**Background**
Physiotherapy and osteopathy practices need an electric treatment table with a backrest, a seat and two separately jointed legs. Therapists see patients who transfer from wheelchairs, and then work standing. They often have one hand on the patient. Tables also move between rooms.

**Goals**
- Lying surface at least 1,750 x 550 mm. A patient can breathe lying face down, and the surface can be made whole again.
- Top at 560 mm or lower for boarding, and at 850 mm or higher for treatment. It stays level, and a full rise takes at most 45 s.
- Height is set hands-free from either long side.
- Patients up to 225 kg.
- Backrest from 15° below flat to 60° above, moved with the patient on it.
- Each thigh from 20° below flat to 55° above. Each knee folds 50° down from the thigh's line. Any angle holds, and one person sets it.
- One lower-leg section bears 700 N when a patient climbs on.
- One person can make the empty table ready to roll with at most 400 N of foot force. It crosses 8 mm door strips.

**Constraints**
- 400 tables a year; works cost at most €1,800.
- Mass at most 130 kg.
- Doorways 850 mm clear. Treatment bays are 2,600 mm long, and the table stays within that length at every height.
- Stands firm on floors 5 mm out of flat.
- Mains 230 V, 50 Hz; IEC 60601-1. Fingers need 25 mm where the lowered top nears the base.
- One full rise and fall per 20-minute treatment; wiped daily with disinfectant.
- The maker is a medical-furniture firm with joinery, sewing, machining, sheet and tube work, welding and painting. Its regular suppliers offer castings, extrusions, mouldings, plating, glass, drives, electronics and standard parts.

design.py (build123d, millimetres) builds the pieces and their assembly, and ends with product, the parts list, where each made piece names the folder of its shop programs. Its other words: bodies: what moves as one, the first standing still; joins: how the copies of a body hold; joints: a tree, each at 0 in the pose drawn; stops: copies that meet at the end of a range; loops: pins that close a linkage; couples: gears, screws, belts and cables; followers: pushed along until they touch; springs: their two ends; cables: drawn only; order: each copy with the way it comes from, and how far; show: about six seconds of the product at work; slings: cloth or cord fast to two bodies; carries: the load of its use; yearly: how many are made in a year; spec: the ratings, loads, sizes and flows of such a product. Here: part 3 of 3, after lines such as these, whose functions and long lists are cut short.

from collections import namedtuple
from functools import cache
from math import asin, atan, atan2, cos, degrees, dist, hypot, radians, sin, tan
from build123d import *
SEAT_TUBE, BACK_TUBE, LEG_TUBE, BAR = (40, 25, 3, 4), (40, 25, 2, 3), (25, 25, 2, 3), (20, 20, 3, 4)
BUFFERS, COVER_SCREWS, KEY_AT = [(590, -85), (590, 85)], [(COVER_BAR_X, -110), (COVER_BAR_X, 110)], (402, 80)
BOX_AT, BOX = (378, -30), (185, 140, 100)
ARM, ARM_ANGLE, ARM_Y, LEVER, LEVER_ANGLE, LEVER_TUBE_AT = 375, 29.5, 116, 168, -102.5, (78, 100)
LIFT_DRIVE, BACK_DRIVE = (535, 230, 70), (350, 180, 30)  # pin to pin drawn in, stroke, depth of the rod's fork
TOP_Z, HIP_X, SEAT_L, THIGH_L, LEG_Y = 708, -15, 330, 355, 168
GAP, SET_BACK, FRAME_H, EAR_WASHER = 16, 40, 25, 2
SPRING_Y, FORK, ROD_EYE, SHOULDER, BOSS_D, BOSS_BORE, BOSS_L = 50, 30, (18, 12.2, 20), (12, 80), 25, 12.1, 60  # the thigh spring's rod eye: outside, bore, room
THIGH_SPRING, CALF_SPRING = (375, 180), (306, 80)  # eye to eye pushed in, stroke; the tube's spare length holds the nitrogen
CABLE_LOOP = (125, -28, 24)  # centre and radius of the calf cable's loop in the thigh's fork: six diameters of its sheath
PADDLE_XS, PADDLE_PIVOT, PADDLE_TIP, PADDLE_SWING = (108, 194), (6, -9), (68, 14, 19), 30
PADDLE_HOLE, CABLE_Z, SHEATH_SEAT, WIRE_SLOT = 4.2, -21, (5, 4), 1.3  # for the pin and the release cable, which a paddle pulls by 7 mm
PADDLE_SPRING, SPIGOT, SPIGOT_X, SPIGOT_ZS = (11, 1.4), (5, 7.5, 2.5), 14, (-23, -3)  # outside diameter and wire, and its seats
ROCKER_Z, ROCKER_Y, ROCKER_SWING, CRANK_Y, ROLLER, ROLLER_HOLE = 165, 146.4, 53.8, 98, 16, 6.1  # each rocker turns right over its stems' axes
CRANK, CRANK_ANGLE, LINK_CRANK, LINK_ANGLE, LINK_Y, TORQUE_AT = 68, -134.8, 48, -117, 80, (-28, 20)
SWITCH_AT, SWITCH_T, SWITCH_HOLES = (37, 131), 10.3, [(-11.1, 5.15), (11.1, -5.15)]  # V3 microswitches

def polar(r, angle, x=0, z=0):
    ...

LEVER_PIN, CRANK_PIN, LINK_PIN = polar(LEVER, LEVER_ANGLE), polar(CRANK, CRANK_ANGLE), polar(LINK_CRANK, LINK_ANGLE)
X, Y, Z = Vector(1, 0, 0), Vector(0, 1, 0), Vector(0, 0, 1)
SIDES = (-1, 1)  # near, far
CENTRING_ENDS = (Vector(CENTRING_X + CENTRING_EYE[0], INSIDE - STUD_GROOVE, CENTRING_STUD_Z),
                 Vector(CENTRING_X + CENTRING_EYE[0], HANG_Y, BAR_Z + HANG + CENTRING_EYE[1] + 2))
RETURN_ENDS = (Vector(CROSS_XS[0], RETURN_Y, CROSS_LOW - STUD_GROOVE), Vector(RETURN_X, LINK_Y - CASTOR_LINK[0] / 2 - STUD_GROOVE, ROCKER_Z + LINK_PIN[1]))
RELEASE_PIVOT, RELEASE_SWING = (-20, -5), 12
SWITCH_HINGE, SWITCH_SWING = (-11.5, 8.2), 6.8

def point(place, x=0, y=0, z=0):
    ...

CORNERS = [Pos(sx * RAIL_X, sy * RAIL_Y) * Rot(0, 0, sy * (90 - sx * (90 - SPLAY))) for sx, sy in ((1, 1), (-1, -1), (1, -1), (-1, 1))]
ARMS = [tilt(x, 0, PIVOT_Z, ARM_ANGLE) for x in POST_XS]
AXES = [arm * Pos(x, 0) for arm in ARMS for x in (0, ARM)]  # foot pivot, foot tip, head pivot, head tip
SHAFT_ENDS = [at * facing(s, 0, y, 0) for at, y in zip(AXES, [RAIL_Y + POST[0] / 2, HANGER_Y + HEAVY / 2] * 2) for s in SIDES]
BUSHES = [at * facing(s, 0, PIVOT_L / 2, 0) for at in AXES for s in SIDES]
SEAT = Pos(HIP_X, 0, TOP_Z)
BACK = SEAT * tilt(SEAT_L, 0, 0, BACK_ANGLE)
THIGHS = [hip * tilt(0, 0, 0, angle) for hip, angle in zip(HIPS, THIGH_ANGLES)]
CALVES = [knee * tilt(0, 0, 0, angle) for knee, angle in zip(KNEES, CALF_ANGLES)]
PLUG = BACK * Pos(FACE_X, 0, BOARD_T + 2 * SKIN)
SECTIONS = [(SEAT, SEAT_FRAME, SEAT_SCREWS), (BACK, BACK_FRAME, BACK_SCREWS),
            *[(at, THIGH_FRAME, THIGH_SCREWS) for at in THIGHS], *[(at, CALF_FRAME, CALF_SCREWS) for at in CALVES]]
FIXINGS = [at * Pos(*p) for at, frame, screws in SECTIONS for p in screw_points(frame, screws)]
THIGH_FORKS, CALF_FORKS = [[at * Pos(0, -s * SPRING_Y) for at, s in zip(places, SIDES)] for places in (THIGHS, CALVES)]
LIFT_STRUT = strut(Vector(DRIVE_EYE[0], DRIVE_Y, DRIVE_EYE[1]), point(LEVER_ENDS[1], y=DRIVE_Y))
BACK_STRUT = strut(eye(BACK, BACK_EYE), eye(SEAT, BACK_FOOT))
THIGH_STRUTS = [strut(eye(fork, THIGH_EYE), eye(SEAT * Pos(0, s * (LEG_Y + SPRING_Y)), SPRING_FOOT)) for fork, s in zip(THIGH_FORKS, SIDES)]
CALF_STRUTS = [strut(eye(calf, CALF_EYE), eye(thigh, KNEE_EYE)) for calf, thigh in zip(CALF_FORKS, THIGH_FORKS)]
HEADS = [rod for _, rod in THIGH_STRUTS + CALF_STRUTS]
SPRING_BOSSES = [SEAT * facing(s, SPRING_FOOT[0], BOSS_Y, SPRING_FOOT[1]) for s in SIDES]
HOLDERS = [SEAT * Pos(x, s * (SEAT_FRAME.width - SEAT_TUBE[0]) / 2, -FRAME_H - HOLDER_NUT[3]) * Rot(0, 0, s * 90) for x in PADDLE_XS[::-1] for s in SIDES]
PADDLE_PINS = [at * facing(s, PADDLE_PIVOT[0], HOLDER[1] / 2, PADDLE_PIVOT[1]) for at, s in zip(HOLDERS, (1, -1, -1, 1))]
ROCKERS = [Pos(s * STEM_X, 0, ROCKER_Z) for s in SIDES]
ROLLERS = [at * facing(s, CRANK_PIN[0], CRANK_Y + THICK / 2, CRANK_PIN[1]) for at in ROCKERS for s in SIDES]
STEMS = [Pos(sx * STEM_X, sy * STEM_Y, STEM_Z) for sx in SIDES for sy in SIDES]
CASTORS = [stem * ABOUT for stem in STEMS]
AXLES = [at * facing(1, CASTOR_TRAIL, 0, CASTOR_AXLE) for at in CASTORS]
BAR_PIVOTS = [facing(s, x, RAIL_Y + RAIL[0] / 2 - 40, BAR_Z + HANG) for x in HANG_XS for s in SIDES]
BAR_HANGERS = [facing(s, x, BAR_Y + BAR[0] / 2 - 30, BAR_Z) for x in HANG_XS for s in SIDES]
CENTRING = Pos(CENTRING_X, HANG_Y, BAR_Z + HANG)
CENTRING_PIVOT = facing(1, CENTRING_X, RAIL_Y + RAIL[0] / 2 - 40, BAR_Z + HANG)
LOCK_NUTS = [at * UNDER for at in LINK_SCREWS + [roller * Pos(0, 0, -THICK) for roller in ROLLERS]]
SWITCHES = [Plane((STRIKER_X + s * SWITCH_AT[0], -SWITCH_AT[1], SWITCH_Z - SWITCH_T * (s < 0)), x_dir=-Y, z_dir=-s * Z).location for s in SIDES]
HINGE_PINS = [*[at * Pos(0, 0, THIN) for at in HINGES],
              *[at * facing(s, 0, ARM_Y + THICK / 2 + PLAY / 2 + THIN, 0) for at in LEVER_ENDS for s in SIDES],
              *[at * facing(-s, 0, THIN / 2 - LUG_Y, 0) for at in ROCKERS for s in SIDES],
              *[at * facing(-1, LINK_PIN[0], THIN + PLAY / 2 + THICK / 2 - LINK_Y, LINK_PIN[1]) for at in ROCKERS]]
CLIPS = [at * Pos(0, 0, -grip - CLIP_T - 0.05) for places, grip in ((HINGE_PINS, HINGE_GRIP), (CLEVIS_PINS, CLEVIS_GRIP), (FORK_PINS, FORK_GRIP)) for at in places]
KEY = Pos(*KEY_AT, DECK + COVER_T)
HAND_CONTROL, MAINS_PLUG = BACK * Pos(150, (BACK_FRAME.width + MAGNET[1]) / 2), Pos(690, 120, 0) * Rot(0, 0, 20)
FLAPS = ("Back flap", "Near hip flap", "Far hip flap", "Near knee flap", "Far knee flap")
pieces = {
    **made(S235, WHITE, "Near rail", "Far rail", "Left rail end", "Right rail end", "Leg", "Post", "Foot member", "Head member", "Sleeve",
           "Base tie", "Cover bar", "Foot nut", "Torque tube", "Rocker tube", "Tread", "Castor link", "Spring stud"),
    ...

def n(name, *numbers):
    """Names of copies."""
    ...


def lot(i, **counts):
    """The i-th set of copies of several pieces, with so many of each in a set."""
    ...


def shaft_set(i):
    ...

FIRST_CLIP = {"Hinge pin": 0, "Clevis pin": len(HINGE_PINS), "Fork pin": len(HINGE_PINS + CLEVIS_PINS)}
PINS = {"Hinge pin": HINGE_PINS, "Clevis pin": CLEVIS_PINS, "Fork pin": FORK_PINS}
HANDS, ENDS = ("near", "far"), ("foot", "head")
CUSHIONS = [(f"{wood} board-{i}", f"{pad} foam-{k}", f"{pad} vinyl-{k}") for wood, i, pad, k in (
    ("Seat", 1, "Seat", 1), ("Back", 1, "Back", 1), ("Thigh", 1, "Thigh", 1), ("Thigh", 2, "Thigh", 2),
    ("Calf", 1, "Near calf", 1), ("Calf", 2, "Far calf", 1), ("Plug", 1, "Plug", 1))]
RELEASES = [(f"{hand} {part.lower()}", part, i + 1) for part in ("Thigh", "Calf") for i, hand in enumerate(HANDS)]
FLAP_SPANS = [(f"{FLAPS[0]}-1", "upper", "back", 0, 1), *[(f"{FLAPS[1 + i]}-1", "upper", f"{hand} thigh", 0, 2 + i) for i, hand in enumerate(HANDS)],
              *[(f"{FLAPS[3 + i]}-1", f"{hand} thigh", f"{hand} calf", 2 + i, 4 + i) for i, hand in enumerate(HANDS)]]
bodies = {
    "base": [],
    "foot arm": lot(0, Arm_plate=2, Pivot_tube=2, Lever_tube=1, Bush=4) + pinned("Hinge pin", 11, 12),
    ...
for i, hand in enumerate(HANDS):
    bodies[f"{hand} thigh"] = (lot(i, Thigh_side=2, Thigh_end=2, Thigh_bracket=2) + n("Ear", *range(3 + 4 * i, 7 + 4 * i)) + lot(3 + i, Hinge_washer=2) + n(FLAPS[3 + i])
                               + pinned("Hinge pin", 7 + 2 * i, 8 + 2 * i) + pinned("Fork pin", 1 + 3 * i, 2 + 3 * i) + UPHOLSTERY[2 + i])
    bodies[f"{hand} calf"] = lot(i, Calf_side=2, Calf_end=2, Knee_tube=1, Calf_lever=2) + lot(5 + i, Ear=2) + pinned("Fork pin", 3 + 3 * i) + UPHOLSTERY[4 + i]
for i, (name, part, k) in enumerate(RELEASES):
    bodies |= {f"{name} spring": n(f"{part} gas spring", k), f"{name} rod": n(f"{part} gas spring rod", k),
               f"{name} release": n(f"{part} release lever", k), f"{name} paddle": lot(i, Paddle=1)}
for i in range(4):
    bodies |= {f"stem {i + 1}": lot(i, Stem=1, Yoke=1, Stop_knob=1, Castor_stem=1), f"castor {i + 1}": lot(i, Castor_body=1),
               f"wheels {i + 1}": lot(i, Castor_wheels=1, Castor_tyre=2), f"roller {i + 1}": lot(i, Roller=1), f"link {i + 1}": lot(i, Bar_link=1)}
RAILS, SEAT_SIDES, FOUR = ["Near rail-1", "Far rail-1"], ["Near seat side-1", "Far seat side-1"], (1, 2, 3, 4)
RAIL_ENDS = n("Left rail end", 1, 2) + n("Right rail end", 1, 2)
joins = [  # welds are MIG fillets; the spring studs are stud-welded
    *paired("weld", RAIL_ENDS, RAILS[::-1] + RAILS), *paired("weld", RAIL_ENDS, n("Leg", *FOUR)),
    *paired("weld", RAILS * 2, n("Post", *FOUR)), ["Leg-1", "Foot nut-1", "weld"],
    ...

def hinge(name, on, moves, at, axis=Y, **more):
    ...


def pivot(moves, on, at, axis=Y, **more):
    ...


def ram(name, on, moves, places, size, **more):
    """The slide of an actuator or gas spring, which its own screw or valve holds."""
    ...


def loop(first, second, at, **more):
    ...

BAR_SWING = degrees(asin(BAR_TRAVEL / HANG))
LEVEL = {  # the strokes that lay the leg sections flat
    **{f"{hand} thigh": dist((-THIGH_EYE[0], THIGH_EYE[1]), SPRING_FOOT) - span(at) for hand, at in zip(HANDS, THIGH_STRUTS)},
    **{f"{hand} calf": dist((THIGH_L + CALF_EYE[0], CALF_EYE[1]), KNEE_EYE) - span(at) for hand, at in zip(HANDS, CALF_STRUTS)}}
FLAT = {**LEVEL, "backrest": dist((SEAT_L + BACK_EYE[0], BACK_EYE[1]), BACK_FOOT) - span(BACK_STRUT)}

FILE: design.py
joints = [
    pivot("lift actuator", "base", LIFT_STRUT[0]), ram("lift", "lift actuator", "lift rod", LIFT_STRUT, LIFT_DRIVE, after=LEVEL),
    pivot("foot arm", "base", AXES[0], -Y), pivot("head arm", "base", AXES[2], -Y), pivot("upper", "head arm", AXES[3]),
    *[pivot(f"{hand} tie rod", "head arm", HINGE_PINS[12 + i]) for i, hand in enumerate(HANDS)],
    pivot("back", "upper", BACK, -Y), pivot("back actuator", "back", BACK_STRUT[0]), ram("backrest", "back actuator", "back rod", BACK_STRUT, BACK_DRIVE),
    pivot("pedal", "base", ROCKERS[0], -Y, range=[0, ROCKER_SWING], holds_by="hand"),
    pivot("head rocker", "base", ROCKERS[1], -Y), pivot("castor link", "pedal", HINGE_PINS[18]),
    # The lift runs only while a foot holds the bar off centre and the key is on; the control box links them
    hinge("foot switch", "base", "link 1", BAR_PIVOTS[0], -Y, range=[-BAR_SWING, BAR_SWING]), pivot("foot bar", "link 1", BAR_HANGERS[0]),
    *[pivot(f"link {i + 1}", "base", BAR_PIVOTS[i]) for i in (1, 2, 3)], pivot("centring lever", "base", CENTRING, -Y, range=[-4, 0]),
    *[pivot(name, "base", at * Pos(*SWITCH_HINGE, SWITCH_T / 2), -at.z_axis.direction, range=[0, SWITCH_SWING]) for name, at in zip(("down lever", "up lever"), SWITCHES)],
    {"name": "face plug", "type": "slide", "on": "back", "moves": "face plug", "at": PLUG.position, "axis": PLUG.z_axis.direction, "range": [0, 70],
     "comes_out": True, "holds_by": ["Plug vinyl-1", "Face collar-1"]},
    pivot("key", "base", KEY, Z, range=[0, 90], holds_by=["Key switch-1", "Key-1"]),  # the key also pulls out when off
]
loops = [
    loop("lift rod", "head arm", LIFT_STRUT[1]), loop("upper", "foot arm", AXES[1]), loop("back rod", "upper", BACK_STRUT[1]),
    *[loop(f"{hand} tie rod", "foot arm", HINGE_PINS[10 + i]) for i, hand in enumerate(HANDS)],
    loop("castor link", "head rocker", HINGE_PINS[19]), *[loop(f"link {i + 1}", "foot bar", BAR_HANGERS[i]) for i in (1, 2, 3)],
]
for i, hand in enumerate(HANDS):
    thigh, calf = f"{hand} thigh", f"{hand} calf"
    joints += [pivot(thigh, "upper", THIGHS[i]), pivot(f"{thigh} spring", thigh, THIGH_STRUTS[i][0]),
               ram(thigh, f"{thigh} spring", f"{thigh} rod", THIGH_STRUTS[i], THIGH_SPRING, after={calf: LEVEL[calf]}),
               pivot(calf, thigh, CALVES[i]), pivot(f"{calf} spring", calf, CALF_STRUTS[i][0]),
               ram(calf, f"{calf} spring", f"{calf} rod", CALF_STRUTS[i], CALF_SPRING, **({} if i else {"after": {thigh: 60}}))]
    loops += [loop(f"{thigh} rod", "upper", THIGH_STRUTS[i][1]), loop(f"{calf} rod", thigh, CALF_STRUTS[i][1])]
for (name, _, _), holder, head in zip(RELEASES, HOLDERS, HEADS):
    joints += [hinge(f"{name} paddle", "upper", f"{name} paddle", holder * Pos(PADDLE_PIVOT[0], 0, PADDLE_PIVOT[1]), -holder.y_axis.direction,
                     range=[0, PADDLE_SWING], holds_by="hand"),
               hinge(f"{name} release", f"{name} rod", f"{name} release", head * Pos(RELEASE_PIVOT[0], 0, RELEASE_PIVOT[1]), -Y, range=[0, RELEASE_SWING])]
for i in range(4):
    stem, roller = f"stem {i + 1}", f"roller {i + 1}"
    joints += [{"name": stem, "type": "slide", "on": "base", "moves": stem, "at": STEMS[i].position, "axis": -Z, "range": [0, CRANK + CRANK_PIN[1]]},
               pivot(roller, ("pedal", "head rocker")[i // 2], ROLLERS[i]), pivot(f"castor {i + 1}", stem, CASTORS[i], Z), pivot(f"wheels {i + 1}", f"castor {i + 1}", AXLES[i])]
    loops += [loop(stem, roller, ROLLERS[i], type="slot", along=X)]
stops = [
    *[{"joint": j["name"], "at": at, "between": j["holds_by"]} for j in joints if j["type"] == "slide" and "holds_by" in j
      for at in j["range"][:1 if "comes_out" in j else 2]],
    {"joint": "pedal pivot", "at": 0, "between": ["Stop knob-1", "Sleeve-1"]}, {"joint": "pedal pivot", "at": ROCKER_SWING, "between": ["Roller-1", "Yoke-1"]},
    *[{"joint": "foot switch", "at": s * BAR_SWING, "between": ["Striker-1", "Switch plate-1"]} for s in SIDES],
    *[{"joint": f"{name} paddle", "at": 0, "between": lot(i, Paddle=1, Paddle_holder=1)} for i, (name, _, _) in enumerate(RELEASES)],
]


def lead(d, *ways, finish="black rubber"):
    """A cable; each way is (body, place, x, y, z, direction), both in that place's axes."""
    return {"d": d, "finish": finish, "through": [[body, point(at, x, y, z), point(at, *way) - at.position] for body, at, x, y, z, way in ways]}


HERE, BOX_FRONT, BOX_REAR, BOX_FAR = Pos(), BOX_AT[0] - BOX[0] / 2, BOX_AT[0] + BOX[0] / 2, BOX_AT[1] + BOX[1] / 2
COIL = [("lift actuator", LIFT_STRUT[0], 110 + 2.5 * k, *polar(9, 90 * k, -38, -12), (0.18, *polar(1, 90 * k + 90))) for k in range(140)]
# The backrest's leads are tied close to each pivot, with a slack bow across it: x, z, heading
ARM_RUN = [(5, -25, 45), (90, -8, 0), (ARM - 120, -8, 0), *[(*polar(24, a, ARM), a + 90) for a in (-90, -35, 20)]]
SEAT_RUN = [(265, -65, 80), (300, -34, -20)]
cables = [  # the leads have plugs at the control box and are tied along the arm and frames; drawn without them
    lead(5, ("lift actuator", LIFT_STRUT[0], 95, -29, -24, X), *COIL, ("base", HERE, 60, 30, 146, X), ("base", HERE, BOX_FRONT, 20, 146, X), finish="grey rubber"),
    *[lead(5, ("base", HERE, BOX_FRONT + 30 + 20 * k, BOX_FAR, 150, Y), ("base", HERE, BOX_FRONT - 30, 138 + 6 * k, 175, -X + Z),
           *[("head arm", ARMS[1], x, 128 + 6 * k, z, X.rotate(Axis.Y, -a)) for x, z, a in ARM_RUN],
           *[("upper", SEAT, x, 140 + 6 * k, z, X.rotate(Axis.Y, -a)) for x, z, a in SEAT_RUN],
           ("back", BACK, 70, 140 + 6 * k, -32, X), *end, finish="grey rubber")
      for k, end in enumerate([[("back actuator", BACK_STRUT[0], 95, 29, -24, -X)], [("back", BACK, 120, 225, -45, X), ("back", HAND_CONTROL, 0, 10, -35, X)]])],
    *[lead(2, ("base", at, -6 + 8 * k, -12, SWITCH_T / 2, -Y), ("base", at, -20, -21 - 4 * k, SWITCH_T / 2, -X), ("base", HERE, *inlet, 130 + 5 * k, into))
      for at, inlet, into in zip(SWITCHES, ((BOX_FRONT, -75), (BOX_FRONT + 42, BOX_AT[1] - BOX[1] / 2)), (X, Y)) for k in (0, 1)],
    *[lead(2, ("base", KEY, 5 * s, 0, -45, -Z), ("base", HERE, KEY_AT[0] + 5 * s, BOX_FAR, 140, -Y)) for s in SIDES],
    # Only the class II control box carries mains, so there is no earth; its 3 m cord is drawn short
    lead(6, ("base", HERE, BOX_REAR, 0, 120, X), ("base", HERE, 590, 20, 40, X - Z), ("base", MAINS_PLUG, -14, 0, 6.85, X), finish="grey rubber"),
]
LOOP_X, LOOP_Z, LOOP_R = CABLE_LOOP
CALF_RUN = [(20, -38, 0), (SET_BACK + LEG_TUBE[0], -32, 20), *[(*polar(LOOP_R, a, LOOP_X, LOOP_Z), a - 90) for a in range(120, -91, -30)]]  # x, z, heading
for (name, part, k), holder, head in zip(RELEASES, HOLDERS, HEADS):
    s = SIDES[k - 1]
    run = [("upper", SEAT, PADDLE_XS[1] + 50, s * 215, -95, X - Z * 0.8)] if part == "Thigh" else [
        ("upper", SEAT, 60, s * (LEG_Y + SPRING_Y), -45, -X), *[(name.replace("calf", "thigh"), THIGH_FORKS[k - 1], x, 0, z, X.rotate(Axis.Y, -a)) for x, z, a in CALF_RUN]]
    sheath = [("upper", holder, -21, 0, CABLE_Z, -X), ("upper", holder, -27, 0, CABLE_Z, -X), *run, *[(f"{name} rod", head, x, 0, 26, X) for x in (-58, -46)]]
    cables += [lead(4, *sheath), lead(1.2, (f"{name} paddle", holder, 2, 0, CABLE_Z, -X), *sheath, (f"{name} release", head, -22, 0, 26, X), finish="steel")]


def put(names, way=Z, travel=60):
    return {"put": names, "from": way, "travel": travel}


def axial(name, places, numbers, travel=50):
    """Copies that each come along their own axis."""
    return [put(n(name, k), places[k - 1].z_axis.direction, travel) for k in numbers]


def both(name, first=1, travel=60, at=HERE, sign=1):
    """A pair of copies, each from its own side."""
    return [put(n(name, first + i), at.y_axis.direction * s * sign, travel) for i, s in enumerate(SIDES)]


def pin_in(name, *numbers):
    return [step for k in numbers for step in (*axial(name, PINS[name], [k], 50 if name == "Fork pin" else 36 if name == "Clevis pin" else 20),
                                               put(n("Clip", k + FIRST_CLIP[name]), -CLIPS[k + FIRST_CLIP[name] - 1].x_axis.direction, 14))]


def group(name, *steps, way=Z, travel=300, **how):
    return [{"group": name, "steps": list(steps)}, {"put": ["@" + name], **(how or {"from": way, "travel": travel})}]


def shaft_in(i):
    return [put(shaft_set(i)[:1], -Y, 400), *[step for name in ("Shaft washer", "Shaft screw") for step in axial(name, SHAFT_ENDS, (2 * i + 1, 2 * i + 2))]]


def welded_frame(name, i, at):
    return [{"put": lot(i, **{name + "_end": 2})}, *both(name + " side", 2 * i + 1, at=at)]


order = [  # each welded frame is finished and coated before anything is fitted to it
    {"put": lot(0, Foot_member=1, Head_member=1, Cover_bar=1)}, put(lot(0, Sleeve=4, Rocker_lug=4), -X), put(n("Drive lug"), X),
    put(RAILS[:1], -Y), put(RAILS[1:], Y), put(n("Base tie"), -Z), put(n("Post", *FOUR)),
    put(n("Switch plate"), -Z), put(n("Spring stud", 1), -Z), put(n("Spring stud", 2), -Y),
    *[put([name], at.x_axis.direction) for at, *names in zip(CORNERS, RAIL_ENDS, n("Leg", *FOUR)) for name in names], put(n("Foot nut"), -Z),
    put(lot(0, Foot_pad=3, Levelling_foot=1), -Z), put(n("Leg cap", *FOUR)), put(n("Post cap", *FOUR)), put(n("Cover nut", 1, 2)),
    put(lot(0, Stem_bush=4), -Z, 30), put(lot(1, Stem_bush=4), Z, 30), put(n("Lug bush", 1), -Y, 15),
    *[step for i, s in enumerate(SIDES * 2) for step in group(f"stem {i + 1}", {"put": lot(i, Stem=1)}, put(lot(i, Yoke=1), -s * Y), put(lot(i, Stop_knob=1), s * Y), way=-Z, travel=80)],
    *group("lift actuator", {"put": ["Lift actuator-1", "Lift actuator rod-1"]}, {"put": n("Cable tie", 1, 2, 3), "in_place": "tied"}, path=[20 * X, 250 * Z]),
    *pin_in("Clevis pin", 1),
    *group("pedal", {"put": n("Torque tube")}, put(n("Link crank", 1), -Z), *both("Stem crank", travel=80), *both("Pedal lever"), put(n("Tread"))),
    *group("head rocker", {"put": n("Rocker tube")}, put(n("Link crank", 2), -Z), *both("Stem crank", 3), travel=120),
    *pin_in("Hinge pin", 15, 16, 17, 18), *[put(lot(i, Roller_stud=1, Roller=1), at.z_axis.direction, 32) for i, at in enumerate(ROLLERS)],
    *axial("Lock nut", LOCK_NUTS, range(10, 14), 12),
    *group("castor link", {"put": n("Castor link")}, put(n("Spring stud", 3), -Y), way=-Z, travel=80), *pin_in("Hinge pin", 19, 20), put(n("Return spring"), -Z, 100),
    *[put(lot(i, Switch=1, Switch_lever=1), -Z) for i in (0, 1)], put(n("Switch guard"), -Z), put(n("Switch screw", *FOUR), -Z), {"put": n("Switch nut", *FOUR), "path": [15 * Z, 25 * X, 100 * Z]},
    *group("foot bar", {"put": n("Foot bar")}, put(n("Bar cross")), put(n("Peg", *range(1, 7)), -Z), put(n("Peg", 7), -Y), put(n("Step peg", 1, 2), -Z), put(n("Toe plate", 1, 2), -X),
           put(n("Striker")), put(n("Small screw", 7), -Z), way=-Z),
    put(n("Link washer", *range(1, 19)), -Z, 20), put(lot(0, Bar_link=4, Centring_lever=1), -Z, 100),  # they go on as each screw is pushed through
    *axial("Upper link screw", BAR_PIVOTS + [CENTRING_PIVOT], range(1, 6)), *axial("Lower link screw", BAR_HANGERS, FOUR),
    *axial("Lock nut", LOCK_NUTS, range(1, 10), 14), put(n("Centring spring"), -Y, 30),
    *[put(lot(i, Castor_stem=1, Castor_body=1, Castor_wheels=1, Castor_tyre=2), -Z) for i in range(4)],
    *group("cover", {"put": n("Cover")}, put(["Key switch-1", "Key-1"]), put(n("Key switch nut"), -Z), travel=150),
    put(n("Control box"), -Z, 200), put(lot(0, Small_screw=6, Buffer=2)), put(n("Mains plug"), X),
    *[step for i in (0, 1) for step in (*group(f"{ENDS[i]} arm", {"put": lot(i, Pivot_tube=2, Lever_tube=1)}, *[put(n("Rod lug"), Y, 80)] * i, *both("Arm plate", 2 * i + 1),
                                               *axial("Bush", BUSHES, range(4 * i + 1, 4 * i + 5)), *[put(n("Lug bush", 2), -Y, 15)] * i), *shaft_in(2 * i))],
    *pin_in("Clevis pin", 2), {"put": n("Tie rod", 1, 2), "path": [90 * Z, -1000 * X]}, *pin_in("Hinge pin", 11, 12, 13, 14),
    *group("upper", {"put": n("Seat end", 1, 2)}, put(SEAT_SIDES[:1], -Y), put(SEAT_SIDES[1:], Y), put(n("Hanger", 1, 2), -Z), *both("Spring boss"), put(lot(0, Seat_ear=6, Seat_lug=1), -Z),
           put(n("Lug bush", 4), -Y, 15), put(lot(0, Holder_nut=8), -Z), put(n("Paddle holder", *FOUR), -Z), put(lot(0, Holder_screw=8, Paddle_spring=4), -Z), put(n("Paddle", *FOUR), -Z),
           *axial("Paddle pin", PADDLE_PINS, FOUR, 60), *[put(lot(i, Paddle_clip=1), -at.x_axis.direction, 30) for i, at in enumerate(HOLDERS)]),
    *shaft_in(1), *shaft_in(3),

    *group("back", *welded_frame("Back", 0, BACK), put(n("Back bar"), BACK.z_axis.direction), put(n("Back lug"), -BACK.z_axis.direction), *both("Ear"), put(n("Lug bush", 3), -Y, 15)),
    *[step for i, hand in enumerate(HANDS) for step in (
        *group(f"{hand} thigh", *welded_frame("Thigh", i, THIGHS[i]), put(lot(i, Thigh_bracket=2), -THIGHS[i].z_axis.direction),
               put(n("Ear", *range(3 + 4 * i, 7 + 4 * i)), THIGHS[i].z_axis.direction), way=THIGHS[i].x_axis.direction, travel=120),
        *group(f"{hand} calf", *welded_frame("Calf", i, CALVES[i]), put(lot(i, Knee_tube=1), CALVES[i].z_axis.direction), put(lot(i, Calf_lever=2), -CALVES[i].z_axis.direction),
               put(lot(5 + i, Ear=2), CALVES[i].z_axis.direction), way=CALVES[i].x_axis.direction, travel=120))],
    put(n("Hinge washer", *range(1, 11))), *pin_in("Hinge pin", *range(1, 11)),
    {"put": ["Back actuator-1", "Back actuator rod-1"], "path": [-50 * BACK.z_axis.direction, 800 * BACK.x_axis.direction]}, *pin_in("Clevis pin", 3, 4),
    *[put([f"{part} {piece}-{k}" for piece in ("gas spring", "gas spring rod", "release lever")], -Z, 120) for _, part, k in RELEASES[::-1]],
    *pin_in("Fork pin", *range(1, 7)), *axial("Spring screw", SPRING_BOSSES, (1, 2), 100),
    *[{"put": lot(i, Spring_nut=1), "path": [-16.3 * s * Y, 60 * Z]} for i, s in enumerate(SIDES)],
]

for i, (at, (wood, stuffing, skin)) in enumerate(zip([at for at, _, _ in SECTIONS] + [PLUG], CUSHIONS)):
    up = at.z_axis.direction
    order += group(f"cushion {i + 1}", {"put": [wood]}, *[put(lot(i, Tee_nut=4), up)] * (i < 6), put([stuffing], up), put([skin], up, 80), *[put(n("Face collar"), up, 80)] * (i == 1), way=up, travel=80)
    for k, screw_at in list(enumerate(FIXINGS, 1))[4 * i:4 * i + 4]:  # the inner screws of the legs come down between the two cushions
        y = screw_at.position.Y
        order += [{"put": n("Cushion screw", k), "path": [-45 * up, -y * Y, 300 * Z]} if abs(y) < LEG_Y else put(n("Cushion screw", k), -up, 45)]
# The flaps and the face collar are sewn to the vinyl before it is stretched on; put in after it
order += [*[put(n(name)) for name in FLAPS], *group("hand control", {"put": n("Hand control")}, put(n("Magnet", 1, 2), -Y), way=Y)]


def paddles(angle, hand=""):
    return {f"{name} paddle": angle for name, _, _ in RELEASES if name.startswith(hand)}


product = {
    "name": "Six-section electric treatment table",
    "yearly": 400,
    "pieces": pieces, "bodies": bodies, "joins": joins, "joints": joints, "loops": loops, "stops": stops, "cables": cables, "order": order,
    # Each release cable is adjusted to 0.5 mm of slack, which the ratio spreads over the stroke
    "couples": [{"follows": f"{name} release", "drive": f"{name} paddle", "ratio": RELEASE_SWING / PADDLE_SWING, "cable": True} for name, _, _ in RELEASES],
    "followers": [*[{"joint": f"{name} pivot", "between": [bodies[name][0], "Striker-1"], "toward": -1} for name in ("up lever", "down lever")],
                  {"joint": "centring lever pivot", "between": ["Centring lever-1", "Peg-7"], "toward": 1}],
    "slings": [span[:3] for span in FLAP_SPANS],
    "springs": [*[{"copy": copy, "from": ["base", a], "to": [body, b]} for copy, body, (a, b) in
                  (("Centring spring-1", "centring lever", CENTRING_ENDS), ("Return spring-1", "castor link", RETURN_ENDS))],
                *[{"copy": f"Paddle spring-{i + 1}", "from": [f"{name} paddle", point(at, SPIGOT_X, 0, SPIGOT_ZS[0])], "to": ["upper", point(at, SPIGOT_X, 0, SPIGOT_ZS[1])]}
                  for i, ((name, _, _), at) in enumerate(zip(RELEASES, HOLDERS))]],
    "show": [{"move": paddles(PADDLE_SWING), "seconds": 0.2}, {"move": FLAT, "seconds": 1.3},
             {"move": {**paddles(0), "foot switch": -BAR_SWING}, "seconds": 0.2}, {"move": {"lift": -115}, "seconds": 1.2},
             {"move": {"foot switch": BAR_SWING}, "seconds": 0.2}, {"move": {"lift": 105}, "seconds": 1.6},
             {"move": {"foot switch": 0, **paddles(PADDLE_SWING, "near")}, "seconds": 0.2},
             {"move": {"backrest": 40, "near thigh": 130, "near calf": -45}, "seconds": 1.2}, {"move": paddles(0), "seconds": 0.2}],
    "carries": [{"on": [CUSHIONS[i][2] for i in which], "newtons": newtons} for which, newtons in (((0,), 900), ((1,), 1050), ((2, 3), 300), ((4, 5), 200))],
    "spec": {"volts": 230, "watts": 200, "grams": 104000, "loads": [{"on": CUSHIONS[4][2], "newtons": 800}],  # a patient who gets on over one calf section
             # The moments of the rated load with arms and backrest level; they fall as these rise
             "work": [{"drive": "lift", "by": "motor", "out": "head arm pivot", "travel": 90, "newtons": 2450 * ARM, "rated": 10000},
                      {"drive": "backrest", "by": "motor", "out": "back pivot", "travel": 90, "newtons": 1050 * 350, "rated": 6000}]},
}
